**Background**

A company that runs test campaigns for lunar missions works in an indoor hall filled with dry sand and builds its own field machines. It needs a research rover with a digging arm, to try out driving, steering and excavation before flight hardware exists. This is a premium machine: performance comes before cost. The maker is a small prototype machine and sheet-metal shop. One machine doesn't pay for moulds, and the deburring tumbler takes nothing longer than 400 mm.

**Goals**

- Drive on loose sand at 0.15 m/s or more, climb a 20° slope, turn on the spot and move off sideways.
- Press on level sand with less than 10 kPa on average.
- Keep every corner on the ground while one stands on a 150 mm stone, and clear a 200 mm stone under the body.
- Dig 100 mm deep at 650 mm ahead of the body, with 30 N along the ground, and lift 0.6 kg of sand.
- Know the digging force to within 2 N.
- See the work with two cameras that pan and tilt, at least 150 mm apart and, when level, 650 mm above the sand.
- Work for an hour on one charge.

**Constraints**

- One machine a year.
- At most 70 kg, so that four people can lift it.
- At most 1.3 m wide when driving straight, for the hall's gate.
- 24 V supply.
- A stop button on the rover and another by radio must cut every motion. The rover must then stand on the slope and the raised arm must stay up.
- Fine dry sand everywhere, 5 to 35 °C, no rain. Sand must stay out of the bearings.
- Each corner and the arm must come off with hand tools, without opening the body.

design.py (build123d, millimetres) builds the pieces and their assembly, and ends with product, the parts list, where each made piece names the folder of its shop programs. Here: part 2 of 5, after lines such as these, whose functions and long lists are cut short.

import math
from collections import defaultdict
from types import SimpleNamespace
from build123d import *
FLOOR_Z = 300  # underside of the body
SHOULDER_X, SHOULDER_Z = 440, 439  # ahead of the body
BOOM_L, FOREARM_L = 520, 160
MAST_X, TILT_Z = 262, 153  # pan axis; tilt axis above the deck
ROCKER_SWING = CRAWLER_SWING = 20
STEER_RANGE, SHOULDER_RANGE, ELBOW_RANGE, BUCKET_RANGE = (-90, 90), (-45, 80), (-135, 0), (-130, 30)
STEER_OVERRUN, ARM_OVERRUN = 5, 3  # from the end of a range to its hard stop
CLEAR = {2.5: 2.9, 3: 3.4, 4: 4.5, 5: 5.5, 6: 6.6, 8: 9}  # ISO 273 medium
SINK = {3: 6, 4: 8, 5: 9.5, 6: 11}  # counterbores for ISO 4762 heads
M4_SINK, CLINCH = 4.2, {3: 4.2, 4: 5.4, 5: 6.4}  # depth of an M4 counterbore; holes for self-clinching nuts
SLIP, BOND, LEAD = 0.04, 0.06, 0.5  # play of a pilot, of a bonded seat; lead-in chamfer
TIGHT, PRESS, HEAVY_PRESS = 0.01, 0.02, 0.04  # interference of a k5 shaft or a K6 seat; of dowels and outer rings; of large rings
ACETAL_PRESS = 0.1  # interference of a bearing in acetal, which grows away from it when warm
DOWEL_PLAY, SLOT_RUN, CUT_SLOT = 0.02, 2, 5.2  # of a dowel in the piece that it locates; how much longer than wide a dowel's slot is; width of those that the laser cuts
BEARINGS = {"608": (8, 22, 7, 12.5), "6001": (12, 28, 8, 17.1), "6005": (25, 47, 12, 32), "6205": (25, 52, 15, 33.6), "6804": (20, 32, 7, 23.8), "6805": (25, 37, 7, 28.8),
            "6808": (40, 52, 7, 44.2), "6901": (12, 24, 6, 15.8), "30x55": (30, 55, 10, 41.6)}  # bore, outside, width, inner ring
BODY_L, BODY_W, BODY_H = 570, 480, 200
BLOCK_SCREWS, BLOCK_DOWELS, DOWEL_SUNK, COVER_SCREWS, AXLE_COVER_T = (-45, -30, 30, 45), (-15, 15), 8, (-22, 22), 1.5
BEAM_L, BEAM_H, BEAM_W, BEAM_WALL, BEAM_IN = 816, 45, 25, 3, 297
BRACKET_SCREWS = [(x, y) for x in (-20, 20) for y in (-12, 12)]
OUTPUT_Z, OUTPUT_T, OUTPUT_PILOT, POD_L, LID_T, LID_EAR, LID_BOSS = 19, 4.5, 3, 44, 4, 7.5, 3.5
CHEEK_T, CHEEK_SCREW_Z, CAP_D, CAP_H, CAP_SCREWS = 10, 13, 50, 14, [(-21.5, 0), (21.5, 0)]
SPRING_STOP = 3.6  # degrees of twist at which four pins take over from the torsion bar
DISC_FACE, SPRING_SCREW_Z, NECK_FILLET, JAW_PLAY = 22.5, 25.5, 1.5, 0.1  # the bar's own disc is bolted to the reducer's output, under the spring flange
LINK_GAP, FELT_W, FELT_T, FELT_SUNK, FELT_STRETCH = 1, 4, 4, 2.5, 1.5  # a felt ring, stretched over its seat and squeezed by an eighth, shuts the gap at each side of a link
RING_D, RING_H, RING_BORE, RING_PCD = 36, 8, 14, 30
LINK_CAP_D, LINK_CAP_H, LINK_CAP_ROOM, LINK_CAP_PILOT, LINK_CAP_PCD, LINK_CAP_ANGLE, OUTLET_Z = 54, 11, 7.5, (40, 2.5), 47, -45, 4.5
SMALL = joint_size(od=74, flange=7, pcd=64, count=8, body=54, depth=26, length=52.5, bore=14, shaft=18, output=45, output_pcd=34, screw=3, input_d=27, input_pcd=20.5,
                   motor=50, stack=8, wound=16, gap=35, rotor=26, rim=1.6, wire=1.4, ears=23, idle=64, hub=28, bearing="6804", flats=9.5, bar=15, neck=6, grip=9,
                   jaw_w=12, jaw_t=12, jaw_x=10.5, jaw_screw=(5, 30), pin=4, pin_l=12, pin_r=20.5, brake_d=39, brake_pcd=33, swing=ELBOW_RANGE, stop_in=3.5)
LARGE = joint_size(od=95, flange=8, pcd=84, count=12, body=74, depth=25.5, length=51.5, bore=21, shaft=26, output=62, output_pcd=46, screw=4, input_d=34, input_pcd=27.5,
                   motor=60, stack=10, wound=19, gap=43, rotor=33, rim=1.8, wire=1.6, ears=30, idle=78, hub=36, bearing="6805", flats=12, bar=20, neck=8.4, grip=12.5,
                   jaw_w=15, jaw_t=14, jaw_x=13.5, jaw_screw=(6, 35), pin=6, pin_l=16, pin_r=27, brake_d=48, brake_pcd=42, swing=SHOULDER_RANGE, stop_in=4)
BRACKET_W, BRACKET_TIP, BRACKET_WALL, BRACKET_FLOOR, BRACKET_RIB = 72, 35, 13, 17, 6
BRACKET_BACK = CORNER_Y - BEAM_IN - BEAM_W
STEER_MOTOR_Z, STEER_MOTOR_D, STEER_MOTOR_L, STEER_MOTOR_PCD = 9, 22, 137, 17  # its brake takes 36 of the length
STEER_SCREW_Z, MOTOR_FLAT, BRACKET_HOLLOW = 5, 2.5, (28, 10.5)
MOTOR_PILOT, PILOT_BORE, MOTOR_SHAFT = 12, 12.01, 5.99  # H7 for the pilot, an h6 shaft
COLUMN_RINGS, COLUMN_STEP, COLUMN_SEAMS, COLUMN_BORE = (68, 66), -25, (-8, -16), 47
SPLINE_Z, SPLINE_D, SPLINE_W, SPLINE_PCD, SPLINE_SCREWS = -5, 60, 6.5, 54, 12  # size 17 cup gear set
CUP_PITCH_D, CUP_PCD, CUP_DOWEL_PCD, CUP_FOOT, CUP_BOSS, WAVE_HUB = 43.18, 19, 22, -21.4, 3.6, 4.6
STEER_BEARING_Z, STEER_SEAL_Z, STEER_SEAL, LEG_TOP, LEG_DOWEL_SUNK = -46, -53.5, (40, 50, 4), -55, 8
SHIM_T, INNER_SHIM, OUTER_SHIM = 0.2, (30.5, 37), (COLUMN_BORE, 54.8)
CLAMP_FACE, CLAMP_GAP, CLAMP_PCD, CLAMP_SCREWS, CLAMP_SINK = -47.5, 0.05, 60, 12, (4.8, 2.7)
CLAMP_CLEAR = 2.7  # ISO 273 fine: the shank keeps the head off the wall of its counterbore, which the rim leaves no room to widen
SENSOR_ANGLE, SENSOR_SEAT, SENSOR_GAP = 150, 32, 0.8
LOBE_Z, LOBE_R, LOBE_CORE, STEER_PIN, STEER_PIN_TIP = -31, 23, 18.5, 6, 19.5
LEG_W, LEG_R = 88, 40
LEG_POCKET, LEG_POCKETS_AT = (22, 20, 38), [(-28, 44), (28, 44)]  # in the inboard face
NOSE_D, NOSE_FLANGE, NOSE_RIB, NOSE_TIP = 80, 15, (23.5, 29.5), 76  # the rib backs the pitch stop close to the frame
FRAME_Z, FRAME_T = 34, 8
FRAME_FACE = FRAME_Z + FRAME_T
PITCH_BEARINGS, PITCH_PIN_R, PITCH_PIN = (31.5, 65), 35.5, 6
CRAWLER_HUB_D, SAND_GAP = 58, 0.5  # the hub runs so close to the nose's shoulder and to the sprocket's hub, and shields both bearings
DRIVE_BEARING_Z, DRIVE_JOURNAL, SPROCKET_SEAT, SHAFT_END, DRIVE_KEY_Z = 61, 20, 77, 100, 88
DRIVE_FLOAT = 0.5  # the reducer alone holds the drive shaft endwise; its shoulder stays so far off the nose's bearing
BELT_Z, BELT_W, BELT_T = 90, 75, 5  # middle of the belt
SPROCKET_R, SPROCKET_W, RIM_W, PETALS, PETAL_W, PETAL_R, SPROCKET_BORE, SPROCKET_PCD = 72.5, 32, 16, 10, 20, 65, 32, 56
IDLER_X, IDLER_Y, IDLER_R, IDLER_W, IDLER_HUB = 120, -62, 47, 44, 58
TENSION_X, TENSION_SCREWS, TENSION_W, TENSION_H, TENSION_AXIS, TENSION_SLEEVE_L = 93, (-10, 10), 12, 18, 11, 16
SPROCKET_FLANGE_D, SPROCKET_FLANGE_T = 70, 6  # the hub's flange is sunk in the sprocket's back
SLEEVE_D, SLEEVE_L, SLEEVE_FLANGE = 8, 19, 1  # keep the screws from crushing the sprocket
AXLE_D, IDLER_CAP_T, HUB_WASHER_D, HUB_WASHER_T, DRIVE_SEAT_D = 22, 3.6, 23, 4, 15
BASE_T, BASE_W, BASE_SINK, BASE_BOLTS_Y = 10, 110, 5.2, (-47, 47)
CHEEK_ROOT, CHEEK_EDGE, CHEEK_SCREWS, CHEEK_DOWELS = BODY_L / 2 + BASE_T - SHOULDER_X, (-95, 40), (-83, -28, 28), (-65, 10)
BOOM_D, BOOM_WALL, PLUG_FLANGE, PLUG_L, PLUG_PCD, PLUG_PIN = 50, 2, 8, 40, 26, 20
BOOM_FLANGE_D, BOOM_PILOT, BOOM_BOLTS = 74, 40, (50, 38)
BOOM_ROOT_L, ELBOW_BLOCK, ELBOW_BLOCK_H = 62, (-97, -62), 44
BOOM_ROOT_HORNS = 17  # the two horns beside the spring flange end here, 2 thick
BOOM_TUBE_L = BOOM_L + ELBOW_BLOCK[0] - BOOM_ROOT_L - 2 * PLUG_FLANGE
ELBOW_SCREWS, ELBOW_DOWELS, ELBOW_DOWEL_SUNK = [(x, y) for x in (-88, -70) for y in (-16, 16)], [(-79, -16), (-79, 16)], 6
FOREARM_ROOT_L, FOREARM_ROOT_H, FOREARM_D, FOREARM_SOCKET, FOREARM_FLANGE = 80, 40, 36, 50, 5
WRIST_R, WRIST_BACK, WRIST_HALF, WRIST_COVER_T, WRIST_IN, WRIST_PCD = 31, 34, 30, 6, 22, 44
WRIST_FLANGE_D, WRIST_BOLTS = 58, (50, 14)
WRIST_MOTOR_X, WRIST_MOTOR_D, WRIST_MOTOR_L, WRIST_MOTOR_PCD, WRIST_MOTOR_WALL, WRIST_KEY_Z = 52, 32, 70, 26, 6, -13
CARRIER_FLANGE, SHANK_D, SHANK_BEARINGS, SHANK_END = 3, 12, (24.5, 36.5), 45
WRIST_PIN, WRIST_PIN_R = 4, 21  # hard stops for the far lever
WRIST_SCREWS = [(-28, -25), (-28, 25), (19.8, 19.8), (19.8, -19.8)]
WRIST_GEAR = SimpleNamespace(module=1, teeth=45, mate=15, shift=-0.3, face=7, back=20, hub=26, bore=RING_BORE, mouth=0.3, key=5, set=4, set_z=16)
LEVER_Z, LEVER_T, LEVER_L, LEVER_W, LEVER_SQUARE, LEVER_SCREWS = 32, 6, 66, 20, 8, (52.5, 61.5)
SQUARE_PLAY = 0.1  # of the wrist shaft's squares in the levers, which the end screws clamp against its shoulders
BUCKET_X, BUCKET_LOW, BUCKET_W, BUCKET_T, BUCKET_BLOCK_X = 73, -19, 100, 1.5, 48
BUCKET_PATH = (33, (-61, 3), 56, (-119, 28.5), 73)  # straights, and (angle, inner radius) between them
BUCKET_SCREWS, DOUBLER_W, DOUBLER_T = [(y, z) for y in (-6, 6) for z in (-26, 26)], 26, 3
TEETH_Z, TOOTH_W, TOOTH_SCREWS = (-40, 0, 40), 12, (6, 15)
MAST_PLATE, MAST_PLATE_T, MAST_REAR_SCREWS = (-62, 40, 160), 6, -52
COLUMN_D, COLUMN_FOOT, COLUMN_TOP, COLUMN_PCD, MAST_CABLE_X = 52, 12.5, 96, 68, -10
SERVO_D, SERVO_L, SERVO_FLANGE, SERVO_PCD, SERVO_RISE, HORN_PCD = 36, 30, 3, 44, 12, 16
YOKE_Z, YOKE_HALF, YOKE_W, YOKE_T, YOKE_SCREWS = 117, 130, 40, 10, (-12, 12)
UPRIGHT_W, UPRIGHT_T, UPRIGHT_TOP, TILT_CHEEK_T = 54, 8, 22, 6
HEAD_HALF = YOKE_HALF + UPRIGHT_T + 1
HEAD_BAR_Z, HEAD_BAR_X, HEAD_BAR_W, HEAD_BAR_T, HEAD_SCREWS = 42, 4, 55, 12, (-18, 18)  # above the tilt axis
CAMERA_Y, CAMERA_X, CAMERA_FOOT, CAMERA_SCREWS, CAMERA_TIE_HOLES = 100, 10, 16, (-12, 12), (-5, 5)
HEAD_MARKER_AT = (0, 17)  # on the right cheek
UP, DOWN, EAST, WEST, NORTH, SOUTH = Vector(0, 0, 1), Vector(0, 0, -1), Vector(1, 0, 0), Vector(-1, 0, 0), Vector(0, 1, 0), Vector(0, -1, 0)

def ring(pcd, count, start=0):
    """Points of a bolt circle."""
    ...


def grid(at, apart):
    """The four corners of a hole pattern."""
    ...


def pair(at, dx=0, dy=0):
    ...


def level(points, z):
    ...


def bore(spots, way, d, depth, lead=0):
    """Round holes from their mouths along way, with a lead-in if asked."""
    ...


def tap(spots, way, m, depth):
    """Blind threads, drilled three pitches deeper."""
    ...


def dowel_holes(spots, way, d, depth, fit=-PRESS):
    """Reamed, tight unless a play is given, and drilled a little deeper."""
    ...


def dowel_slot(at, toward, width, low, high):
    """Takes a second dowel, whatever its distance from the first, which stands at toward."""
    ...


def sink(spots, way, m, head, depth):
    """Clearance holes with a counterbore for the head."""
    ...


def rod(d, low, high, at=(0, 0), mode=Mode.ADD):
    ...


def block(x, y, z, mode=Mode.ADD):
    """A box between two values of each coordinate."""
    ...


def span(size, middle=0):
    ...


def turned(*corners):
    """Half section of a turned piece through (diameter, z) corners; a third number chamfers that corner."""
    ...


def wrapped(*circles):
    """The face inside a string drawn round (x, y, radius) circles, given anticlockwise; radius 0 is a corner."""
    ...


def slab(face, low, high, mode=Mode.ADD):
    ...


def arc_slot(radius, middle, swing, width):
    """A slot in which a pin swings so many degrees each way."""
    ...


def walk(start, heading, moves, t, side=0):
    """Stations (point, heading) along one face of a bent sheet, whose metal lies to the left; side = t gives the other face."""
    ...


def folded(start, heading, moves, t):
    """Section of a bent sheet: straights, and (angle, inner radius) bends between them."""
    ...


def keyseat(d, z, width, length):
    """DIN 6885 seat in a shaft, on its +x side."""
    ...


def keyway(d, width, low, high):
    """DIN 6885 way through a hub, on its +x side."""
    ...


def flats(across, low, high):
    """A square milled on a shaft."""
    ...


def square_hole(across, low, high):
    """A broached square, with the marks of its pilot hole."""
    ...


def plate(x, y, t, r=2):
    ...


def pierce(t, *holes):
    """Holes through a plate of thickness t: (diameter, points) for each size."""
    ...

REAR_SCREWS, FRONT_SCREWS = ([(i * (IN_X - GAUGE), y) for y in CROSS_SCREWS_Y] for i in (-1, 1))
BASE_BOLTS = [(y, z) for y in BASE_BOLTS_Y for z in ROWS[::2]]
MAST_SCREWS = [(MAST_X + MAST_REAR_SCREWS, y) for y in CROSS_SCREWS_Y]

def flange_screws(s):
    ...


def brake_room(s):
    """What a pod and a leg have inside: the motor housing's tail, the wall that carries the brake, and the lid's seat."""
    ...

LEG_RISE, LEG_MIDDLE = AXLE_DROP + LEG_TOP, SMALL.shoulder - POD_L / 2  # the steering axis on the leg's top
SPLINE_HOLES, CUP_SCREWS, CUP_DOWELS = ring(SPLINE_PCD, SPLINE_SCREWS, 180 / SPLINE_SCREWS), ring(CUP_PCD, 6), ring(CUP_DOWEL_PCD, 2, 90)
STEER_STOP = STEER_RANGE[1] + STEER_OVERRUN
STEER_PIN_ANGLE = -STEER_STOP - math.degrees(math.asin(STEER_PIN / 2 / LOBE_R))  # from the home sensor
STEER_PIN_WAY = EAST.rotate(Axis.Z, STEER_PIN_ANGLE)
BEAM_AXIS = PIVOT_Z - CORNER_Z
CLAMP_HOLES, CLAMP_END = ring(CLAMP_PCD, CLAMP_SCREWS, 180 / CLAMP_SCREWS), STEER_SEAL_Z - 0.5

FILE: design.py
def make_steering_bracket():
    wall, top = BRACKET_BACK - BRACKET_WALL, BEAM_AXIS + BEAM_H / 2
    with BuildPart() as bracket:
        with BuildSketch(Plane.YZ):
            Polygon((-BRACKET_TIP, 0), (BRACKET_BACK, 0), (BRACKET_BACK, top), (wall, top), (-BRACKET_TIP, BRACKET_FLOOR), align=None)
        extrude(amount=BRACKET_W / 2, both=True)
        with BuildSketch(Plane.XY.offset(BRACKET_FLOOR)):  # leaves a rib at each side
            with Locations((0, wall - 60)):
                RectangleRounded(BRACKET_W - 2 * BRACKET_RIB, 120, 5.5)
        extrude(amount=top, mode=Mode.SUBTRACT)
        rod(32, BRACKET_FLOOR, BRACKET_FLOOR + 3)
        bore([(0, 0, top)], DOWN, STEER_MOTOR_D + 0.4, top - STEER_MOTOR_Z)
        bore([(0, 0, STEER_MOTOR_Z)], DOWN, PILOT_BORE, STEER_MOTOR_Z, 0.3)
        bore([(0, 0, 0)], UP, 24, STEER_SCREW_Z)
        bore([(0, 0, 0)], UP, COLUMN_BORE, SPLINE_Z + SPLINE_W + 1.5)  # clears the flexspline's rim
        bore([(0, 0, 0)], UP, SPLINE_D, SPLINE_Z + SPLINE_W, 0.3)
        with BuildSketch() as hollow:  # saves weight
            Circle(COLUMN_BORE / 2)
            Circle(BRACKET_HOLLOW[0] / 2, mode=Mode.SUBTRACT)
        slab(hollow.sketch, 0, BRACKET_HOLLOW[1], Mode.SUBTRACT)
        bore(level(ring(STEER_MOTOR_PCD, 4, 45), 0), UP, CLEAR[2.5], STEER_MOTOR_Z)
        sink(level(SPLINE_HOLES, BRACKET_FLOOR), DOWN, 3, 5, BRACKET_FLOOR)
        tap([(x, BRACKET_BACK, BEAM_AXIS + y) for x, y in BRACKET_SCREWS], SOUTH, 6, BRACKET_WALL)
    return bracket.part


def make_steering_housing():  # its gear set and bearing are packed with strain wave gear grease
    (wide, slim), seat, top, end = COLUMN_RINGS, 55 - PRESS, -0.5, CLAMP_FACE + CLAMP_GAP  # the clamp squeezes the outer ring before it seats
    seams = [corner for z in COLUMN_SEAMS for corner in ((wide, z + 1), (wide - 2, z + 1), (wide - 2, z - 1), (wide, z - 1))]
    with BuildPart() as housing:
        revolve(turned((COLUMN_BORE, SPLINE_Z), (SPLINE_D, SPLINE_Z), (SPLINE_D, top, 0.3), (wide, top, LEAD), *seams, (wide, COLUMN_STEP, LEAD), (slim, COLUMN_STEP), (slim, end, LEAD), (seat, end, LEAD),
                       (seat, STEER_BEARING_Z + 10), (COLUMN_BORE, STEER_BEARING_Z + 10)), Axis.Z)
        tap(level(SPLINE_HOLES, SPLINE_Z), DOWN, 3, 9.5)
        tap(level(CLAMP_HOLES, end), UP, 2.5, 7.5)
        bore([(slim / 2, 0, LOBE_Z)], WEST, 10, slim / 2 - SENSOR_SEAT)
        bore([(slim / 2, 0, LOBE_Z)], WEST, 5, slim / 2 - LOBE_R)  # M5 x 0.5 for the home sensor
        bore([STEER_PIN_WAY * slim / 2 + UP * LOBE_Z], -STEER_PIN_WAY, STEER_PIN - PRESS, slim / 2 - LOBE_R)
    return housing.part


def make_bearing_clamp():  # the column's lowest ring: its spigot presses on the bearing's outer ring, and it holds the seal
    rim, spigot, seat, shoulder, top = COLUMN_RINGS[1], 55 - SLIP, STEER_SEAL[1] - PRESS, STEER_SEAL_Z + STEER_SEAL[2], STEER_BEARING_Z - SHIM_T
    with BuildPart() as clamp:
        revolve(turned((COLUMN_BORE, top), (spigot, top, 0.3), (spigot, CLAMP_FACE), (rim, CLAMP_FACE, LEAD), (rim, CLAMP_END, 0.3),
                       (seat, CLAMP_END, LEAD), (seat, shoulder), (COLUMN_BORE, shoulder)), Axis.Z)
        bore(level(CLAMP_HOLES, CLAMP_END), UP, CLAMP_CLEAR, CLAMP_FACE - CLAMP_END)
        bore(level(CLAMP_HOLES, CLAMP_END), UP, *CLAMP_SINK)
    return clamp.part


def make_steering_shaft():
    top, shoulder, land, foot = STEER_BEARING_Z + 10 - CLAMP_GAP, STEER_BEARING_Z - SHIM_T, STEER_BEARING_Z - 3, STEER_SEAL[0]  # the disc squeezes the split inner ring shut before it seats
    with BuildPart() as shaft:
        revolve(turned((0, top), (29.99, top, LEAD), (29.99, shoulder), (37, shoulder, 0.3), (37, land), (foot, land, 0.8), (foot, LEG_TOP, 0.3),
                       (10 - SLIP, LEG_TOP), (10 - SLIP, LEG_TOP - 3, LEAD), (0, LEG_TOP - 3)), Axis.Z)
        bore(level(CUP_SCREWS, top), DOWN, CLEAR[5], top - LEG_TOP)
        bore(level(CUP_DOWELS, top), DOWN, 3 - PRESS, top - LEG_TOP)
    return shaft.part


def make_steering_disc():  # clamps the bearing, centres the flexspline and carries the lobe
    low, top, flank = STEER_BEARING_Z + 10, SPLINE_Z + CUP_FOOT, 180 - STEER_STOP
    rim, face, apex = LOBE_Z - STEER_PIN / 2 - 0.3, top - 1.2, EAST * STEER_PIN / 2 / math.sin(math.radians(flank))
    with BuildPart() as disc:
        revolve(turned((0, low), (2 * LOBE_CORE, low, 0.3), (2 * LOBE_CORE, face), (27, face), (27, top), (11 - SLIP, top), (11 - SLIP, top + 3, LEAD), (0, top + 3)), Axis.Z)
        with BuildSketch() as lobe:
            Polygon(apex, *[apex + (EAST * 2 * LOBE_R).rotate(Axis.Z, a) for a in (-flank, 0, flank)], align=None)
            Circle(LOBE_R, mode=Mode.INTERSECT)
            Circle(LOBE_CORE)
            fillet(lobe.vertices().filter_by(lambda v: v.X > 0 and math.hypot(v.X, v.Y) < LOBE_CORE + 0.1), 1.7)
        slab(Rot(0, 0, SENSOR_ANGLE + STEER_PIN_ANGLE + 180) * lobe.sketch, rim, face)
        bore(level(CUP_SCREWS, top), DOWN, CLEAR[5], top - low)
        bore(level(CUP_DOWELS, top), DOWN, 3 + DOWEL_PLAY, top - low)
    return disc.part


def make_leg():
    s = SMALL
    with BuildPart() as leg:
        slab(wrapped((0, 0, LEG_R), (LEG_W / 2 - 2, LEG_RISE - 2, 2), (2 - LEG_W / 2, LEG_RISE - 2, 2)), s.lid, s.shoulder)
        brake_room(s)
        with BuildSketch() as pockets:
            with Locations(*LEG_POCKETS_AT):
                RectangleRounded(*LEG_POCKET[:2], 5.5)
        slab(pockets.sketch, s.lid, s.lid + LEG_POCKET[2], Mode.SUBTRACT)
        bore([(0, LEG_RISE, LEG_MIDDLE)], SOUTH, 10, 3.5, LEAD)
        tap([(x, LEG_RISE, LEG_MIDDLE - y) for x, y in CUP_SCREWS], SOUTH, 5, 14.5)
        dowel_holes([(x, LEG_RISE, LEG_MIDDLE - y) for x, y in CUP_DOWELS], SOUTH, 3, LEG_DOWEL_SUNK + 0.5, DOWEL_PLAY)
    return leg.part


# ================================================================ crawler
CRAWLER_HUB_SCREWS = ring(2 * PITCH_PIN_R, 4, 45)
NOSE_SCREW_Z = NOSE_FLANGE - 3
SPROCKET_BACK = SPROCKET_SEAT + 1  # of the sprocket hub's flange
SPROCKET_FACE = SPROCKET_BACK + SPROCKET_FLANGE_T
SPROCKET_SCREW_Z = SPROCKET_FACE + SLEEVE_L
AXLE_BEARING = BELT_Z - IDLER_W / 2
AXLE_END = AXLE_BEARING + IDLER_W + 0.1


def make_nose():
    s, clip, (low, high), face, seat = SMALL, PITCH_BEARINGS[1] + 7, NOSE_RIB, PITCH_BEARINGS[0] - SAND_GAP, 32 - PRESS  # 6804 bearing and seal
    with BuildPart() as nose:
        revolve(turned((s.body + 0.1, s.flange, LEAD), (NOSE_D, s.flange, LEAD), (NOSE_D, NOSE_FLANGE), (57.5, NOSE_FLANGE), (57.5, low), (NOSE_D, low), (NOSE_D, high, LEAD), (57.5, high), (57.5, face, 0.3), (43, face),
                       (43, PITCH_BEARINGS[0], 0.3), (40, PITCH_BEARINGS[0]), (40, clip), (37.5, clip), (37.5, clip + 1.85), (40, clip + 1.85), (40, NOSE_TIP, LEAD),
                       (seat, NOSE_TIP, LEAD), (seat, DRIVE_BEARING_Z), (28, DRIVE_BEARING_Z), (28, 27), (51, 27), (51, OUTPUT_Z - 0.5), (s.body + 0.1, OUTPUT_Z - 0.5)), Axis.Z)
        bore(level(flange_screws(s), high), DOWN, CLEAR[3], high - s.flange)
        bore(level(flange_screws(s), high), DOWN, 6.4, high - NOSE_SCREW_Z)
        bore([(0, -PITCH_PIN_R, high)], DOWN, PITCH_PIN - PRESS, high - s.flange)
    return nose.part


def make_drive_shaft():
    s, seat, skirt, shoulder = SMALL, DRIVE_SEAT_D - 0.02, OUTPUT_Z - OUTPUT_PILOT, DRIVE_BEARING_Z - DRIVE_FLOAT
    flange = [(s.shaft + 2, OUTPUT_Z + 1.5), (s.shaft + 2, OUTPUT_Z), (s.output, OUTPUT_Z), (s.output, skirt, 0.3), (s.output + 4, skirt), (s.output + 4, OUTPUT_Z + OUTPUT_T, 0.3)]  # centred on the reducer's output
    with BuildPart() as shaft:
        revolve(turned((0, OUTPUT_Z + 1.5), *flange, (26, OUTPUT_Z + OUTPUT_T), (26, 25), (23, 27), (23, shoulder, 0.3), (DRIVE_JOURNAL, shoulder),
                       (DRIVE_JOURNAL, SPROCKET_SEAT, 0.3), (seat, SPROCKET_SEAT), (seat, SHAFT_END - 0.5, LEAD), (0, SHAFT_END - 0.5)), Axis.Z)
        bore([(0, 0, OUTPUT_Z)], UP, 17, shoulder - 3 - OUTPUT_Z)
        bore(level(ring(s.output_pcd, 8), OUTPUT_Z), UP, CLEAR[3], OUTPUT_T)
        keyseat(DRIVE_SEAT_D, DRIVE_KEY_Z, 5, 20)
        tap([(0, 0, SHAFT_END - 0.5)], DOWN, 6, 14)
    return shaft.part


def make_crawler_frame():
    swing, width = CRAWLER_SWING - 0.6, PITCH_PIN + 0.8
    flank = swing + math.degrees(math.asin(width / 2 / PITCH_PIN_R))
    with BuildPart() as frame:
        with BuildSketch() as outline:
            Circle(46)
            with Locations((0, IDLER_Y)):
                SlotCenterToCenter(2 * IDLER_X, 44)
            fillet(outline.vertices().filter_by(lambda v: abs(v.X) < 46 and abs(v.Y - IDLER_Y - 22) < 1), 30)
            Circle(CRAWLER_HUB_D / 2 + 0.15, mode=Mode.SUBTRACT)
            add(arc_slot(PITCH_PIN_R, -90, swing, width), mode=Mode.SUBTRACT)  # for the pitch stop; it opens into the bore, so that no thin web is left
            Polygon((0, 0), *[(SOUTH * math.sqrt(PITCH_PIN_R**2 - width**2 / 4)).rotate(Axis.Z, a) for a in (-flank, 0, flank)], align=None, mode=Mode.SUBTRACT)
            with Locations((IDLER_X - 3, IDLER_Y)):  # one axle slides here to tension the belt
                SlotCenterToCenter(12, 12.3, mode=Mode.SUBTRACT)
        extrude(amount=FRAME_T)
        pierce(FRAME_T, (12.3, [(-IDLER_X, IDLER_Y)]), (CLEAR[4], CRAWLER_HUB_SCREWS), (4, [(TENSION_X, IDLER_Y + y) for y in TENSION_SCREWS]))
    return frame.part


def make_crawler_hub():
    (low, outer), lip, seat, d = PITCH_BEARINGS, SPROCKET_BACK - SAND_GAP, 52 - HEAVY_PRESS, CRAWLER_HUB_D  # 6808 bearings; the circlip opens inside the lip
    with BuildPart() as hub:
        revolve(turned((seat, low, LEAD), (d, low, LEAD), (d, FRAME_FACE), (82, FRAME_FACE, LEAD), (82, FRAME_FACE + 6, LEAD), (d, FRAME_FACE + 6), (d, lip, 0.3), (54, lip, 0.3), (54, outer + 7),
                       (seat, outer + 7, LEAD), (seat, outer), (50, outer), (50, low + 7), (seat, low + 7)), Axis.Z)
        bore(level(CRAWLER_HUB_SCREWS, FRAME_FACE), UP, 4, 6)
    return hub.part


def make_tension_block():
    with BuildPart() as tension:
        plate(span(TENSION_W), span(30), TENSION_H)
        pierce(TENSION_H, (CLEAR[4], [(0, y) for y in TENSION_SCREWS]))
        bore([(-TENSION_W / 2, 0, TENSION_AXIS)], EAST, 5, TENSION_W)
    return tension.part


def make_tension_sleeve():  # lies under the sliding axle's screw, and the tension screw pushes it
    with BuildPart() as sleeve:
        revolve(turned((8.2, 0), (AXLE_D, 0, LEAD), (AXLE_D, TENSION_SLEEVE_L, LEAD), (8.2, TENSION_SLEEVE_L)), Axis.Z)
    return sleeve.part


def make_idler_axle():
    with BuildPart() as axle:
        revolve(turned((0, FRAME_FACE - 6), (12, FRAME_FACE - 6, LEAD), (12, FRAME_FACE), (AXLE_D, FRAME_FACE, LEAD), (AXLE_D, AXLE_BEARING - 2, LEAD), (16, AXLE_BEARING - 2), (16, AXLE_BEARING, 0.3),
                       (12, AXLE_BEARING), (12, AXLE_END, LEAD), (0, AXLE_END)), Axis.Z)
        tap([(0, 0, FRAME_FACE - 6)], UP, 8, 18)
        tap([(0, 0, AXLE_END)], DOWN, 6, 12)
    return axle.part


def make_idler_cap():
    with BuildPart() as cap:
        revolve(turned((CLEAR[6], 0), (16, 0), (16, 0.6), (34, 0.6, 0.3), (34, IDLER_CAP_T, 1), (CLEAR[6], IDLER_CAP_T)), Axis.Z)
    return cap.part


def make_idler():
    half, rim, seat = IDLER_W / 2, RIM_W / 2, 28 - ACETAL_PRESS  # 6001 bearings
    with BuildPart() as idler:
        revolve(turned((seat, -half, LEAD), (IDLER_HUB, -half, LEAD), (IDLER_HUB, -rim), (2 * IDLER_R, -rim, 1), (2 * IDLER_R, rim, 1), (IDLER_HUB, rim), (IDLER_HUB, half, LEAD),
                       (seat, half, LEAD), (seat, half - 8), (24, half - 8), (24, 8 - half), (seat, 8 - half)), Axis.Z)
        with BuildSketch() as dish:
            Circle(IDLER_R - 5)
            Circle(IDLER_HUB / 2, mode=Mode.SUBTRACT)
        slab(dish.sketch, rim - 5, rim, Mode.SUBTRACT)
        slab(dish.sketch, -rim, 5 - rim, Mode.SUBTRACT)
        for k in range(6):  # six spokes in each of the hub's faces
            for depths in ((half - 10, half), (-half, 10 - half)):
                slab(arc_slot(22, 60 * k, 17, 6.5), *depths, Mode.SUBTRACT)
    return idler.part

def make_sprocket():
    half, rim, gap, face, recess = SPROCKET_W / 2, RIM_W / 2, 180 / PETALS, SPROCKET_FACE - BELT_Z, SPROCKET_FLANGE_D + 0.4
    apex = PETAL_W / 2 / math.sin(math.radians(gap))
    with BuildPart() as sprocket:
        revolve(turned((SPROCKET_BORE, face, LEAD), (recess, face), (recess, -half, LEAD), (2 * PETAL_R, -half), (2 * PETAL_R, -rim), (2 * SPROCKET_R, -rim, 1), (2 * SPROCKET_R, rim, 1), (2 * PETAL_R, rim), (2 * PETAL_R, half),
                       (76, half), (76, half + 1.5, LEAD), (SPROCKET_BORE, half + 1.5, 1)), Axis.Z)
        with BuildSketch() as window:  # the belt's horns drop in between the petals
            Polygon((0, apex), *[Vector(0, apex) + (NORTH * 60).rotate(Axis.Z, a) for a in (-gap, gap)], align=None)
            Circle(PETAL_R + 3.5, mode=Mode.INTERSECT)
            fillet(window.vertices(), 2.7)
        for k in range(PETALS):
            slab(Rot(0, 0, 2 * gap * k) * window.sketch, -half, half, Mode.SUBTRACT)
        bore(level(ring(SPROCKET_PCD, 3), face), UP, SLEEVE_D + 0.1, SLEEVE_L)
        bore(level(ring(SPROCKET_PCD, 3), face + SLEEVE_L - SLEEVE_FLANGE), UP, SINK[6], half)
        for k in range(3):  # hollowed between the screws, under the hub's flange
            slab(arc_slot(26, 60 + 120 * k, 28, 11), face, half - 3, Mode.SUBTRACT)
    return sprocket.part


def make_sprocket_hub():
    boss = SPROCKET_BORE - 0.1
    with BuildPart() as hub:
        revolve(turned((DRIVE_SEAT_D, SPROCKET_SEAT, 0.3), (26, SPROCKET_SEAT), (26, SPROCKET_BACK), (SPROCKET_FLANGE_D, SPROCKET_BACK, LEAD), (SPROCKET_FLANGE_D, SPROCKET_FACE, LEAD),
                       (boss, SPROCKET_FACE), (boss, SHAFT_END, LEAD), (DRIVE_SEAT_D, SHAFT_END, 0.3)), Axis.Z)
        keyway(DRIVE_SEAT_D, 5, SPROCKET_SEAT, SHAFT_END)
        bore(level(ring(SPROCKET_PCD, 3), SPROCKET_FACE), DOWN, 6, SPROCKET_FLANGE_T)
    return hub.part


def make_hub_washer():
    with BuildPart() as washer:
        revolve(turned((CLEAR[6], 0), (HUB_WASHER_D, 0, 0.3), (HUB_WASHER_D, HUB_WASHER_T, 1.5), (CLEAR[6], HUB_WASHER_T)), Axis.Z)
    return washer.part


# ================================================================ arm: each joint in its motor unit's coordinates, x along the link
PLUG_SCREWS, BOOM_SCREWS = ring(PLUG_PCD, 4, 45), grid((0, 0), BOOM_BOLTS)
LINK_CAP_SCREWS, (LINK_CAP_DOWEL,), LINK_CAP_DOWEL_SUNK = ring(LINK_CAP_PCD, 2), ring(LINK_CAP_PCD, 1, LINK_CAP_ANGLE), 6


def cheek_outline(s, radius):
    if s is SMALL:
        return wrapped((0, 0, radius), (ELBOW_BLOCK[0] + 3, ELBOW_BLOCK_H / 2 - 3, 3), (ELBOW_BLOCK[0] + 3, 3 - ELBOW_BLOCK_H / 2, 3))
    with BuildSketch() as outline:
        add(wrapped((0, 0, radius), (CHEEK_ROOT, CHEEK_EDGE[1], 0), (CHEEK_ROOT, CHEEK_EDGE[0], 0)))
        add(wrapped((-66, -34, 8), (-66, 12, 8), (-114, 14, 8), (-114, -52, 8)), mode=Mode.SUBTRACT)
    return outline.sketch


def cheek_fixing(s, outer, way):
    if s is SMALL:
        sink(level(ELBOW_SCREWS, outer), way, 4, M4_SINK, CHEEK_T)
        bore(level(ELBOW_DOWELS, outer), way, 4 - PRESS, CHEEK_T)
    else:
        middle = outer + way.Z * CHEEK_T / 2
        tap([(CHEEK_ROOT, y, middle) for y in CHEEK_SCREWS], EAST, 5, 13)
        dowel_holes([(CHEEK_ROOT, y, middle) for y in CHEEK_DOWELS], EAST, 5, DOWEL_SUNK)


def pin_slot(s, middle, swing):
    """A slot at whose ends one of a joint's pins lands."""
    return arc_slot(s.pin_r, middle, swing - math.degrees(0.2 / s.pin_r), s.pin + 0.4)


def end_pin(s):
    """Where the link carries the pin that ends its travel; the slot for it lies above the axis."""
    return ring(2 * s.pin_r, 1, 90 - sum(s.swing) / 2)[0]


def drive_cheek(s):
    inner = s.flange + CHEEK_T
    with BuildPart() as cheek:
        slab(cheek_outline(s, s.od / 2 + 1), s.flange, inner)
        bore([(0, 0, s.flange)], UP, s.body + 0.1, CHEEK_T, LEAD)
        sink(level(flange_screws(s), inner), DOWN, 3, inner - CHEEK_SCREW_Z, CHEEK_T)
        cheek_fixing(s, s.flange, UP)
    return cheek.part


def idle_cheek(s):
    outer = s.idle + CHEEK_T
    with BuildPart() as cheek:
        slab(cheek_outline(s, s.hub), s.idle, outer)
        bore([(0, 0, s.idle)], UP, BEARINGS[s.bearing][1], CHEEK_T, LEAD)  # the bearing floats here; the torsion bar holds the link endwise
        bore([(0, 0, outer)], DOWN, *LINK_CAP_PILOT, 0.3)
        tap(level(LINK_CAP_SCREWS, outer), DOWN, 3, 6)
        dowel_holes([(*LINK_CAP_DOWEL, outer)], DOWN, 4, LINK_CAP_DOWEL_SUNK)
        slab(pin_slot(s, 90, (s.swing[1] - s.swing[0]) / 2 + ARM_OVERRUN), s.idle, s.idle + s.stop_in + 0.5, Mode.SUBTRACT)  # hard stops
        cheek_fixing(s, outer, DOWN)
    return cheek.part


PIN_ANGLES = (22.5, 112.5, 202.5, 292.5)


def stop_pins(s):
    return ring(2 * s.pin_r, len(PIN_ANGLES), PIN_ANGLES[0])


def notch(radius, angle, width, low, high):
    """A slot from a pin's place out through the rim, which clocks a round piece."""
    with BuildSketch() as slot:
        with PolarLocations(radius + 4.5, 1, angle):
            SlotCenterToCenter(10, width)
    slab(slot.sketch, low, high, Mode.SUBTRACT)


def spring_flange(s):  # centres the torsion bar's disc on the reducer, and carries the link's bearing and the overload pins
    seat, _, width, _ = BEARINGS[s.bearing]
    skirt, wide, top, hole = OUTPUT_Z - OUTPUT_PILOT, s.flange + CHEEK_T + 1, s.root + width, s.bar + 1
    with BuildPart() as flange:
        revolve(turned((hole, DISC_FACE, LEAD), (s.output, DISC_FACE), (s.output, skirt, 0.3), (s.output + 4, skirt), (s.output + 4, wide), (2 * s.hub, wide, LEAD), (2 * s.hub, s.face, 0.3),
                       (seat + 3, s.face), (seat + 3, s.root, 0.3), (seat + TIGHT, s.root), (seat + TIGHT, top, LEAD), (hole, top)), Axis.Z)
        sink(level(ring(s.output_pcd, 8), s.face), DOWN, s.screw, s.face - SPRING_SCREW_Z, s.face - DISC_FACE)
        bore(level(stop_pins(s), DISC_FACE), UP, s.pin - PRESS, s.face - DISC_FACE)
    return flange.part


def torsion_bar(s, stock=0):  # the series spring, 48 HRC, ground: 17 and 6 N m a degree, 3.3 degrees at peak torque, 525 MPa on the stop
    rim, neck, low, face, head, edge = s.output - 0.02 + 2 * stock, s.neck + 2 * stock, OUTPUT_Z - stock, DISC_FACE + stock, s.head - stock, 0.3 + 2 * stock
    with BuildPart() as bar:
        revolve(turned((0, OUTPUT_Z + 1.5), (s.shaft + 2, OUTPUT_Z + 1.5), (s.shaft + 5 + 2 * stock, low), (rim, low, edge), (rim, face, edge),
                       (neck, face), (neck, head), (s.bar, head), (s.bar, s.tip, LEAD), (0, s.tip)), Axis.Z)
        fillet(bar.edges().filter_by(GeomType.CIRCLE).group_by(SortBy.RADIUS)[0], NECK_FILLET)
        for side in (-1, 1):
            block(span(s.bar), (side * (s.flats / 2 + stock), side * s.bar), (head, s.tip), Mode.SUBTRACT)
        bore(level(ring(s.output_pcd, 8), low), UP, CLEAR[s.screw], face - low)
        notch(s.pin_r, PIN_ANGLES[0], s.pin + 0.1, low, face)  # the first overload pin clocks the flats
    return bar.part


def jaw_screws(s):
    return [(x, -s.flats / 2 - s.jaw_t, s.jaw_z) for x in (-s.jaw_x, s.jaw_x)]


def spring_jaw(s):  # squeezes the bar's flats against the link with 22 and 14 kN; they stay shut up to 90 and 43 N m, and the pins take over at 61 and 22
    with BuildPart() as jaw:
        with BuildSketch():
            SlotCenterToCenter(2 * s.jaw_x, s.jaw_w - JAW_PLAY)
        extrude(amount=s.jaw_t)
        chamfer(jaw.edges().group_by(Axis.Z)[0], LEAD)
        pierce(s.jaw_t, (CLEAR[s.jaw_screw[0]], pair((0, 0), 2 * s.jaw_x)))
    return jaw.part


def felt_ring(s):
    with BuildPart() as felt:
        rod(2 * s.hub, 0, FELT_T)
        rod(2 * (s.hub - FELT_W) - FELT_STRETCH, 0, FELT_T, mode=Mode.SUBTRACT)
    return felt.part


def bar_room(s):
    """Where the link's bore for the torsion bar ends, just inside the jaw's window."""
    return s.jaw_z - s.jaw_w / 2 + 0.5


def stub_end(s):
    """Of the link, inside its encoder."""
    return s.idle + CHEEK_T + LINK_CAP_ROOM - 1.5


def link_hub(s):
    """What both links have at their joint: seats for two felt rings, two bearings and the encoder, the window for the jaw, the slots for the overload pins and the end pin's hole."""
    (seat, outside, width, _), (m, length) = BEARINGS[s.bearing], s.jaw_screw
    spigot, face, collar, stub, floor = 2 * (s.hub - FELT_W), s.idle - LINK_GAP, s.idle + CHEEK_T + LINK_CAP_ROOM - RING_H, RING_BORE - 0.02, s.flats / 2
    rod(2 * s.hub + 4, 0, s.root + FELT_SUNK, mode=Mode.SUBTRACT)
    revolve(turned((0, s.root), (spigot, s.root), (spigot, face), (seat + 3, face), (seat + 3, s.idle), (seat + TIGHT, s.idle), (seat + TIGHT, s.trunnion, LEAD), (stub + 3, s.trunnion), (stub + 3, collar),
                   (stub, collar), (stub, stub_end(s), LEAD), (0, stub_end(s))), Axis.Z)
    bore([(0, 0, s.root)], UP, outside, width, LEAD)
    bore([(0, 0, s.root)], UP, outside - 4, width + 1)
    rod(s.bar + 2, s.root, bar_room(s), mode=Mode.SUBTRACT)
    with BuildSketch(Plane((0, floor, s.jaw_z), x_dir=EAST, z_dir=SOUTH)) as window:  # open to the link's underside
        SlotCenterToCenter(2 * s.jaw_x, s.jaw_w)
    extrude(window.sketch, s.hub + floor, mode=Mode.SUBTRACT)
    tap([(x, floor, z) for x, _, z in jaw_screws(s)], NORTH, m, length - s.jaw_t - s.flats + 2)
    for angle in PIN_ANGLES:
        slab(pin_slot(s, angle, SPRING_STOP), s.root, DISC_FACE + s.pin_l + 1.5, Mode.SUBTRACT)
    dowel_holes([(*end_pin(s), face)], DOWN, s.pin, s.pin_l - s.stop_in - LINK_GAP)


def make_link_encoder_cap():  # the idle cheek centres it and a dowel clocks it
    room, spigot, low = RING_D + 0.02, LINK_CAP_PILOT[0] - SLIP, 0.3 - LINK_CAP_PILOT[1]
    with BuildPart() as cap:
        revolve(turned((room, low, 0.3), (spigot, low, 0.3), (spigot, 0), (LINK_CAP_D, 0), (LINK_CAP_D, LINK_CAP_H, LEAD), (0, LINK_CAP_H), (0, LINK_CAP_ROOM), (room, LINK_CAP_ROOM)), Axis.Z)
        bore(level(LINK_CAP_SCREWS, 0), UP, CLEAR[3], LINK_CAP_H)
        bore(level(ring(RING_PCD, 2), LINK_CAP_H), DOWN, CLEAR[2.5], LINK_CAP_H - LINK_CAP_ROOM)
        notch(LINK_CAP_PCD / 2, LINK_CAP_ANGLE, 4 + DOWEL_PLAY, 0, 4.5)
        bore([(0, -LINK_CAP_D / 2, OUTLET_Z)], NORTH, 5, 10)  # cable
    return cap.part


def make_shoulder_drive_cheek():
    return drive_cheek(LARGE)


def make_shoulder_idle_cheek():
    return idle_cheek(LARGE)


def make_shoulder_spring_flange():
    return spring_flange(LARGE)


def make_shoulder_torsion_spring():
    return torsion_bar(LARGE)


def make_shoulder_jaw():
    return spring_jaw(LARGE)


def make_shoulder_felt_ring():
    return felt_ring(LARGE)


def make_elbow_drive_cheek():
    return drive_cheek(SMALL)


def make_elbow_idle_cheek():
    return idle_cheek(SMALL)


def make_elbow_spring_flange():
    return spring_flange(SMALL)


def make_elbow_torsion_spring():
    return torsion_bar(SMALL)


def make_elbow_jaw():
    return spring_jaw(SMALL)


def make_elbow_felt_ring():
    return felt_ring(SMALL)


BASE_SCREWS, BASE_DOWELS = ([(i * (LARGE.idle + CHEEK_T / 2 - LARGE.middle), SHOULDER_Z - FLOOR_Z + y) for i in (-1, 1) for y in places] for places in (CHEEK_SCREWS, CHEEK_DOWELS))


def make_arm_base():
    with BuildPart() as base:
        plate(span(BASE_W), (2, BODY_H - 2), BASE_T, 5)
        with BuildSketch():
            with Locations((0, BODY_H / 2)):
                RectangleRounded(44, 140, 10)
        extrude(amount=BASE_T, mode=Mode.SUBTRACT)
        pierce(BASE_T, (CLEAR[5], BASE_BOLTS), (5 + DOWEL_PLAY, BASE_DOWELS[::2]))
        for first, second in zip(BASE_DOWELS[::2], BASE_DOWELS[1::2]):  # a round hole and a slot for each cheek
            dowel_slot(second, first, 5 + DOWEL_PLAY, 0, BASE_T)
        sink(level(BASE_SCREWS, 0), UP, 5, BASE_SINK, BASE_T)
    return base.part


def make_boom_root():
    s = LARGE
    with BuildPart() as root:
        slab(wrapped((0, 0, s.hub), (BOOM_ROOT_L, -s.hub, 0), (BOOM_ROOT_L, s.hub, 0)), 2 * s.middle - s.side, s.side)
        block((0, BOOM_ROOT_HORNS), span(2 * s.hub + 4), (0, s.root + FELT_SUNK), Mode.SUBTRACT)
        link_hub(s)
        bore([(BOOM_ROOT_L, 0, s.middle)], WEST, BOOM_PILOT, 21, LEAD)
        tap([(BOOM_ROOT_L, y, s.middle + z) for y, z in BOOM_SCREWS], WEST, 5, 13.5)
    return root.part


def boom_end(pilot, flange, hollow):
    """A flange with its pilot, and the sleeve that is bonded into the boom's tube."""
    sleeve, end = BOOM_D - 2 * BOOM_WALL - 0.15, PLUG_FLANGE + PLUG_L
    revolve(turned((hollow, -3), (pilot - SLIP, -3, LEAD), (pilot - SLIP, 0), (flange, 0, 1), (flange, PLUG_FLANGE, LEAD), (sleeve, PLUG_FLANGE), (sleeve, end, 1), (38, end, LEAD), (38, PLUG_FLANGE), (hollow, PLUG_FLANGE)), Axis.Z)
    bore([(0, -BOOM_D / 2, PLUG_FLANGE + PLUG_PIN)], NORTH, 4, 7)  # clocks the tube while the bond cures


def make_boom_flange():  # its screws stand outside the tube
    with BuildPart() as flange:
        boom_end(BOOM_PILOT, BOOM_FLANGE_D, BOOM_PILOT - 8)
        bore([(z, y, 0) for y, z in BOOM_SCREWS], UP, CLEAR[5], PLUG_FLANGE)
    return flange.part


def make_boom_plug():  # its screws come through the elbow block
    with BuildPart() as plug:
        boom_end(12, BOOM_D + 4, 0)
        bore(level(PLUG_SCREWS, 0), UP, 5, PLUG_FLANGE)
    return plug.part


def make_boom_tube():
    with BuildPart() as tube:
        rod(BOOM_D, 0, BOOM_TUBE_L)
        rod(BOOM_D - 2 * BOOM_WALL, 0, BOOM_TUBE_L, mode=Mode.SUBTRACT)
        bore([(0, -BOOM_D / 2, z) for z in (PLUG_PIN, BOOM_TUBE_L - PLUG_PIN)], NORTH, CLEAR[4], 4)
    return tube.part


def make_elbow_block():
    s = SMALL
    low = s.flange + CHEEK_T
    with BuildPart() as spacer:
        block(ELBOW_BLOCK, span(ELBOW_BLOCK_H), (low, s.idle))
        chamfer(spacer.edges().filter_by(Axis.Z).group_by(Axis.X)[-1], 2)
        tap(level(ELBOW_SCREWS, low), UP, 4, 8)
        tap(level(ELBOW_SCREWS, s.idle), DOWN, 4, 8)
        for z, way in ((low, UP), (s.idle, DOWN)):
            dowel_holes(level(ELBOW_DOWELS, z), way, 4, ELBOW_DOWEL_SUNK + 0.5, DOWEL_PLAY)
        bore([(ELBOW_BLOCK[0], 0, s.middle)], EAST, 12, 3.5, LEAD)
        sink([(ELBOW_BLOCK[1], y, s.middle + z) for y, z in PLUG_SCREWS], WEST, 5, BASE_SINK, ELBOW_BLOCK[1] - ELBOW_BLOCK[0])
    return spacer.part


FOREARM_TOP, TUBE_SCREWS, TUBE_FACE = FOREARM_ROOT_H / 2, ring(WRIST_PCD, 4, 45), FOREARM_L - FOREARM_ROOT_L
FOREARM_CABLE_X, JUNCTION_X, JUNCTION_Z, JUNCTION_HOLES = 33, 38.5, SMALL.side - 5.5, 22
FOREARM_MARKER_AT = (67, -14)
WRIST_FLANGE_SCREWS, TUBE_FRONT, MOTOR_ROOM = grid((0, 0), WRIST_BOLTS), WRIST_BACK + CARRIER_FLANGE, WRIST_MOTOR_D + 0.4


def make_forearm_root():
    s = SMALL
    with BuildPart() as root:
        with BuildSketch() as outline:
            Circle(s.hub)
            Rectangle(FOREARM_ROOT_L, FOREARM_ROOT_H, align=(Align.MIN, Align.CENTER))
            fillet(outline.vertices().filter_by(lambda v: 0 < v.X < s.hub), 10)
        slab(outline.sketch, *span(FOREARM_ROOT_H, s.middle))
        link_hub(s)
        bore([(FOREARM_ROOT_L, 0, s.middle)], WEST, FOREARM_D, FOREARM_ROOT_L - FOREARM_SOCKET, LEAD)
        bore([(FOREARM_ROOT_L, 0, s.middle)], WEST, WRIST_MOTOR_D + 1, WRIST_MOTOR_X + WRIST_MOTOR_L + 1 - TUBE_FACE)
        bore([(FOREARM_ROOT_L, 0, s.middle)], WEST, 16, FOREARM_ROOT_L - FOREARM_CABLE_X + 3.5)
        tap([(FOREARM_ROOT_L, y, s.middle + z) for y, z in TUBE_SCREWS], WEST, 3, 6.5)
        bore([(FOREARM_CABLE_X, FOREARM_TOP, s.middle)], SOUTH, 6, FOREARM_TOP)  # the wrist motor's cable
        tap([(x, FOREARM_TOP, JUNCTION_Z) for x in span(JUNCTION_HOLES, JUNCTION_X)], SOUTH, 3, 4)
        tap([(*FOREARM_MARKER_AT, s.side)], DOWN, 3, 4)  # takes a tracking marker when the arm is calibrated
    return root.part


def make_forearm_tube():  # z runs back from the wrist axis
    tube, end, neck, wall = FOREARM_D - 0.1, FOREARM_L - FOREARM_SOCKET, (TUBE_FRONT + FOREARM_FLANGE, TUBE_FACE - FOREARM_FLANGE), WRIST_MOTOR_X - WRIST_MOTOR_WALL
    with BuildPart() as forearm:
        revolve(turned((12.1, wall), (MOTOR_ROOM, wall), (MOTOR_ROOM, TUBE_FRONT, LEAD), (WRIST_FLANGE_D, TUBE_FRONT, LEAD), (WRIST_FLANGE_D, neck[0]), (tube, neck[0]), (tube, neck[1]),
                       (52, neck[1]), (52, TUBE_FACE), (tube, TUBE_FACE), (tube, end, LEAD), (MOTOR_ROOM, end, 0.3), (MOTOR_ROOM, WRIST_MOTOR_X), (12.1, WRIST_MOTOR_X)), Axis.Z)
        flats(FOREARM_ROOT_H, neck[1], TUBE_FACE)
        sink(level(ring(WRIST_MOTOR_PCD, 4), wall), UP, 3, 3, WRIST_MOTOR_WALL)
        bore(level(TUBE_SCREWS, neck[1]), UP, CLEAR[3], FOREARM_FLANGE)
        bore(level(TUBE_SCREWS, TUBE_FRONT), UP, SINK[3], FOREARM_FLANGE)  # the root's screws and their driver pass here
        bore([(z, y, TUBE_FRONT) for y, z in WRIST_FLANGE_SCREWS], UP, CLEAR[3], FOREARM_FLANGE)
    return forearm.part


def make_pinion_carrier():  # z runs back from the wrist axis; its flange and the front bearing's shoulder set the pinion's mounting distance
    front, rear = SHANK_BEARINGS
    with BuildPart() as carrier:
        revolve(turned((28 - PRESS, front, LEAD), (FOREARM_D - SLIP, front, LEAD), (FOREARM_D - SLIP, WRIST_BACK), (WRIST_FLANGE_D, WRIST_BACK, LEAD), (WRIST_FLANGE_D, TUBE_FRONT, LEAD), (MOTOR_ROOM - SLIP, TUBE_FRONT),
                       (MOTOR_ROOM - SLIP, rear + 6, LEAD), (24 - TIGHT, rear + 6, LEAD), (24 - TIGHT, rear), (21, rear), (21, front + 8), (28 - PRESS, front + 8)), Axis.Z)  # 6001 and 6901 bearings
        bore([(z, y, WRIST_BACK) for y, z in WRIST_FLANGE_SCREWS], UP, CLEAR[3], CARRIER_FLANGE)
    return carrier.part


def wrist_outline():
    return wrapped((0, 0, WRIST_R), (2 - WRIST_BACK, WRIST_R - 2, 2), (2 - WRIST_BACK, 2 - WRIST_R, 2))


WRIST_SPLIT, WRIST_ROOM = WRIST_COVER_T - WRIST_HALF, 50
WRIST_ENCODER_SCREWS, WRIST_ENCODER_FLANGE = ring(43, 6), 3
LEVER_FLANK = ARM_OVERRUN + math.degrees(math.asin((LEVER_W + WRIST_PIN) / 2 / WRIST_PIN_R))
WRIST_PINS = [ring(2 * WRIST_PIN_R, 1, end + i * LEVER_FLANK)[0] for i, end in zip((-1, 1), BUCKET_RANGE)]


def make_wrist_housing():  # its bevel gears run in lithium EP grease
    with BuildPart() as housing:
        slab(wrist_outline(), WRIST_SPLIT, WRIST_HALF)
        bore([(0, 0, WRIST_SPLIT)], UP, WRIST_ROOM, WRIST_IN - WRIST_SPLIT, LEAD)
        bore([(0, 0, WRIST_IN)], UP, 24 - PRESS, 6, 0.3)  # 6901 bearing
        bore([(0, 0, WRIST_HALF)], DOWN, 20, WRIST_HALF)
        bore([(-WRIST_BACK, 0, 0)], EAST, FOREARM_D, 17, LEAD)
        tap([(-WRIST_BACK, y, z) for y, z in WRIST_FLANGE_SCREWS], EAST, 3, 9.5)
        tap(level(WRIST_SCREWS, WRIST_SPLIT), UP, 3, 7)
        bore(level(WRIST_ENCODER_SCREWS, WRIST_HALF), DOWN, CLEAR[2.5], WRIST_HALF - WRIST_IN)
        bore(level(WRIST_ENCODER_SCREWS, WRIST_HALF), DOWN, 5, 3)
        bore([(0, WRIST_R, WRIST_IN - 4)], SOUTH, 5, 8)  # the encoder's cable
    return housing.part


def make_wrist_cover():
    with BuildPart() as cover:
        slab(wrist_outline(), -WRIST_HALF, WRIST_SPLIT)
        rod(WRIST_ROOM - 0.15, WRIST_SPLIT, -WRIST_IN)
        bore([(0, 0, -WRIST_IN)], DOWN, 24 - PRESS, 6, LEAD)  # 6901 bearing
        bore([(0, 0, -WRIST_HALF)], UP, 20, WRIST_HALF)
        bore(level(WRIST_SCREWS, -WRIST_HALF), UP, CLEAR[3], WRIST_COVER_T)
        bore(level(WRIST_PINS, -WRIST_HALF), UP, WRIST_PIN - PRESS, WRIST_HALF - WRIST_IN)
    return cover.part


def make_wrist_shaft():
    end, middle = LEVER_Z + LEVER_T - 0.3, WRIST_GEAR.bore - 0.02
    with BuildPart() as shaft:
        half = [(0, end), (11, end, LEAD), (11, LEVER_Z), (12, LEVER_Z, 0.2), (12, WRIST_IN)]
        collar = [(middle, -WRIST_GEAR.back), (17.5, -WRIST_GEAR.back), (17.5, -WRIST_IN, 1)]  # sets the gear's mounting distance and takes its thrust
        revolve(turned(*half, (middle, WRIST_IN, 0.2), *collar, *[(d, -z, *edge) for d, z, *edge in half[::-1]]), Axis.Z)
        for way in (UP, DOWN):
            flats(LEVER_SQUARE - SQUARE_PLAY, *sorted((way.Z * LEVER_Z, way.Z * end)))
            tap([way * end], -way, 4, 10)
        keyseat(WRIST_GEAR.bore, WRIST_KEY_Z, 5, 12)
    return shaft.part


def make_bucket_lever():
    with BuildPart() as lever:
        slab(wrapped((0, 0, LEVER_W / 2), (LEVER_L - 1, 2 - LEVER_W / 2, 2), (LEVER_L - 1, LEVER_W / 2 - 2, 2)), 0, LEVER_T)
        square_hole(LEVER_SQUARE, 0, LEVER_T)
        pierce(LEVER_T, (CLEAR[4], [(x, 0) for x in LEVER_SCREWS]))
    return lever.part


def make_bucket_block():
    with BuildPart() as spacer:
        block((BUCKET_BLOCK_X, BUCKET_X), span(LEVER_W + 2), span(2 * LEVER_Z))
        chamfer(spacer.edges().filter_by(Axis.Z).group_by(Axis.X)[0], 4)
        for way in (UP, DOWN):
            tap([Vector(x, 0, 0) - way * LEVER_Z for x in LEVER_SCREWS], way, 4, 8)
        tap([(BUCKET_X, y, z) for y, z in BUCKET_SCREWS], WEST, 4, 9)
    return spacer.part


BUCKET_FOLD = ((BUCKET_X + BUCKET_T, BUCKET_LOW), 90, BUCKET_PATH, BUCKET_T)
BUCKET_LIP = walk(*BUCKET_FOLD)[-1][0]  # inside of the cutting edge
BUCKET_INSIDE = BUCKET_W - 2 * BUCKET_T


def make_bucket_shell():
    with BuildPart() as shell:
        slab(folded(*BUCKET_FOLD), *span(BUCKET_INSIDE))
        bore([(BUCKET_X, y, z) for y, z in BUCKET_SCREWS], EAST, CLEAR[4], BUCKET_T)
        bore([BUCKET_LIP + Vector(0, y, z) for y in TOOTH_SCREWS for z in TEETH_Z], EAST, CLEAR[3], BUCKET_T)
    return shell.part


def make_bucket_doubler():  # takes the wrist's torque to the bucket's sides
    with BuildPart() as doubler:
        block(span(BUCKET_INSIDE), span(DOUBLER_W), (0, DOUBLER_T))
        pierce(DOUBLER_T, (CLEAR[4], [(z, y) for y, z in BUCKET_SCREWS]))
    return doubler.part


def make_bucket_side():
    back = walk(*BUCKET_FOLD, BUCKET_T)
    heel = BUCKET_LIP + WEST * 11
    with BuildPart() as side:
        with BuildSketch():
            with BuildLine():
                for move, (a, way), (b, _) in zip(BUCKET_PATH, back, back[1:]):
                    TangentArc(a, b, tangent=way) if isinstance(move, tuple) else Line(a, b)
                Line(back[-1][0], heel)
                ThreePointArc(heel, (122, -25), back[0][0])  # the hollow edge of the mouth
            make_face()
        extrude(amount=BUCKET_T, dir=UP)
    return side.part


def make_bucket_tooth():  # its origin lies on the shell's edge
    with BuildPart() as tooth:
        with BuildSketch() as outline:
            Polygon((0, 21), (-6, 21), (-10, 16), (-10, -6), (-12, -31), (-10.5, -31), (0, -10), align=None)  # bevelled to a 1.5 land
            fillet(outline.vertices().filter_by(lambda v: v.Y == -6), 60)
        extrude(amount=TOOTH_W / 2, both=True)
        tap([(0, y, 0) for y in TOOTH_SCREWS], WEST, 3, 6)
    return tooth.part


# ================================================================ mast
MAST_PLATE_SCREWS = [(x - MAST_X, y) for x, y in MAST_SCREWS + FRONT_SCREWS]
SERVO_SCREWS, HORN_SCREWS = ring(SERVO_PCD, 4, 45), ring(HORN_PCD, 4)
YOKE_ROW = YOKE_Z + YOKE_T / 2 - TILT_Z


def make_mast_plate():
    with BuildPart() as foot:
        plate(MAST_PLATE[:2], span(MAST_PLATE[2]), MAST_PLATE_T, 4)
        pierce(MAST_PLATE_T, (CLEAR[4], MAST_PLATE_SCREWS), (5, ring(COLUMN_PCD, 4, 45)), (14, [(MAST_CABLE_X, 0)]))
    return foot.part


def make_mast_column():
    with BuildPart() as column:
        revolve(turned((46, MAST_PLATE_T), (78, MAST_PLATE_T), (78, COLUMN_FOOT), (COLUMN_D, COLUMN_FOOT), (COLUMN_D, COLUMN_TOP - 10), (59, COLUMN_TOP - 10), (59, COLUMN_TOP, LEAD),
                       (SERVO_D + 0.1, COLUMN_TOP, LEAD), (SERVO_D + 0.1, COLUMN_TOP - 14), (46, COLUMN_TOP - 14)), Axis.Z)
        bore(level(ring(COLUMN_PCD, 4, 45), MAST_PLATE_T), UP, CLEAR[5], COLUMN_FOOT - MAST_PLATE_T)
        tap(level(SERVO_SCREWS, COLUMN_TOP), DOWN, 3, 8)
    return column.part


def make_pan_spacer():
    with BuildPart() as spacer:
        revolve(turned((6, COLUMN_TOP + SERVO_RISE), (30, COLUMN_TOP + SERVO_RISE, LEAD), (30, YOKE_Z, LEAD), (6, YOKE_Z)), Axis.Z)
        bore(level(HORN_SCREWS, YOKE_Z), DOWN, CLEAR[3], YOKE_Z - COLUMN_TOP - SERVO_RISE)
    return spacer.part


def make_yoke_bar():
    with BuildPart() as bar:
        Box(YOKE_W, 2 * YOKE_HALF, YOKE_T)
        with BuildSketch(Plane.XY.offset(-YOKE_T / 2)):  # hollowed from below
            with GridLocations(0, YOKE_HALF + 5, 1, 2):
                RectangleRounded(YOKE_W - 10, YOKE_HALF - 37, 10)
        extrude(amount=YOKE_T - 3, mode=Mode.SUBTRACT)
        bore(level(HORN_SCREWS, YOKE_T / 2), DOWN, CLEAR[3], YOKE_T)
        for way in (NORTH, SOUTH):
            tap([Vector(x, 0, 0) - way * YOKE_HALF for x in YOKE_SCREWS], way, 4, 10)
    return bar.part


def upright(seat, depth, tapped):
    with BuildPart() as post:
        plate(span(UPRIGHT_W), (YOKE_Z - TILT_Z, UPRIGHT_TOP), UPRIGHT_T)
        bore([(0, 0, 0)], UP, seat, depth, LEAD)
        bore([(0, 0, 0)], UP, 18, UPRIGHT_T)
        sink([(x, YOKE_ROW, UPRIGHT_T) for x in YOKE_SCREWS], DOWN, 4, M4_SINK, UPRIGHT_T)
        if tapped:
            pierce(UPRIGHT_T, (3, SERVO_SCREWS))
    return post.part


def make_servo_upright():
    return upright(28, UPRIGHT_T, True)


def make_bearing_upright():
    return upright(22 - PRESS, 7, False)  # 608 bearing


def make_tilt_cheek():
    top = HEAD_BAR_Z + HEAD_BAR_T / 2 - 2
    with BuildPart() as cheek:
        slab(wrapped((0, 0, 16), (HEAD_BAR_X + 33, top, 2), (HEAD_BAR_X - 33, top, 2)), 0, TILT_CHEEK_T)
        pierce(TILT_CHEEK_T, (6, [(0, 0)]), (CLEAR[3], HORN_SCREWS), (CLEAR[4], [(HEAD_BAR_X + x, HEAD_BAR_Z) for x in HEAD_SCREWS]), (3, [HEAD_MARKER_AT]))
    return cheek.part

def make_camera_bar():
    with BuildPart() as bar:
        Box(HEAD_BAR_W, 2 * HEAD_HALF, HEAD_BAR_T)
        with BuildSketch(Plane.XY.offset(-HEAD_BAR_T / 2)):  # hollowed from below
            RectangleRounded(HEAD_BAR_W - 10, 170, 10)
        extrude(amount=HEAD_BAR_T - 3, mode=Mode.SUBTRACT)
        bore([(CAMERA_X - HEAD_BAR_X + x, i * CAMERA_Y, HEAD_BAR_T / 2) for x in CAMERA_SCREWS for i in (-1, 1)], DOWN, CLEAR[4], HEAD_BAR_T)
        for way in (NORTH, SOUTH):
            tap([Vector(x, 0, 0) - way * HEAD_HALF for x in HEAD_SCREWS], way, 4, 10)
    return bar.part


def make_camera_foot():
    with BuildPart() as foot:
        plate(span(38), span(30), CAMERA_FOOT)
        pierce(CAMERA_FOOT, (CLEAR[4], [(x, 0) for x in CAMERA_SCREWS]))
        bore([(x, -15, CAMERA_FOOT - 4) for x in CAMERA_TIE_HOLES], NORTH, 4, 30)  # for a cable tie
    return foot.part


# ================================================================ standard parts
def hexagon(across, low, high, mode=Mode.ADD):
    with BuildSketch() as outline:
        RegularPolygon(across / 2, 6, major_radius=False)
    slab(outline.sketch, low, high, mode)


SPANNER = {4: 7, 5: 8, 6: 10, 8: 13}


def make_cap_screw(m, length):
    head, key = {2.5: (4.5, 2), 3: (5.5, 2.5), 4: (7, 3), 5: (8.5, 4), 6: (10, 5), 8: (13, 6)}[m]
    with BuildPart() as screw:
        revolve(turned((0, -length), (m, -length, 0.12 * m), (m, 0), (head, 0), (head, m, 0.1 * m), (0, m)), Axis.Z)
        hexagon(key, 0.45 * m, m, Mode.SUBTRACT)
    return screw.part


def make_button_screw(m, length):
    head, key = {2.5: (4.7, 1.5), 3: (5.7, 2), 4: (7.6, 2.5)}[m]
    with BuildPart() as screw:
        revolve(turned((0, -length), (m, -length, 0.12 * m), (m, 0), (head, 0), (head, 0.1 * m), (0.85 * head, 0.3 * m), (0.48 * head, 0.55 * m), (0, 0.55 * m)), Axis.Z)
        hexagon(key, 0.2 * m, m, Mode.SUBTRACT)
    return screw.part


def make_hex_bolt(m, length):
    with BuildPart() as bolt:
        revolve(turned((0, -length), (m, -length, 0.12 * m), (m, 0), (0, 0)), Axis.Z)
        hexagon(SPANNER[m], 0, {5: 3.5, 6: 4}[m])
    return bolt.part


def make_set_screw(m, length):
    with BuildPart() as screw:
        revolve(turned((0, -length), (m, -length, 0.12 * m), (m, 0), (0, 0)), Axis.Z)
        hexagon(m / 2, -0.5 * m, 0, Mode.SUBTRACT)
    return screw.part


def make_tapping_screw():
    with BuildPart() as screw:
        revolve(turned((0, -6.5), (0.4, -6.5), (2.2, -4.7), (2.2, 0), (4.2, 0), (4.2, 1.6, 0.6), (0, 1.6)), Axis.Z)
    return screw.part


def make_nut(m, across, height):
    with BuildPart() as nut:
        hexagon(across, 0, height)
        rod(m, 0, height, mode=Mode.SUBTRACT)
    return nut.part
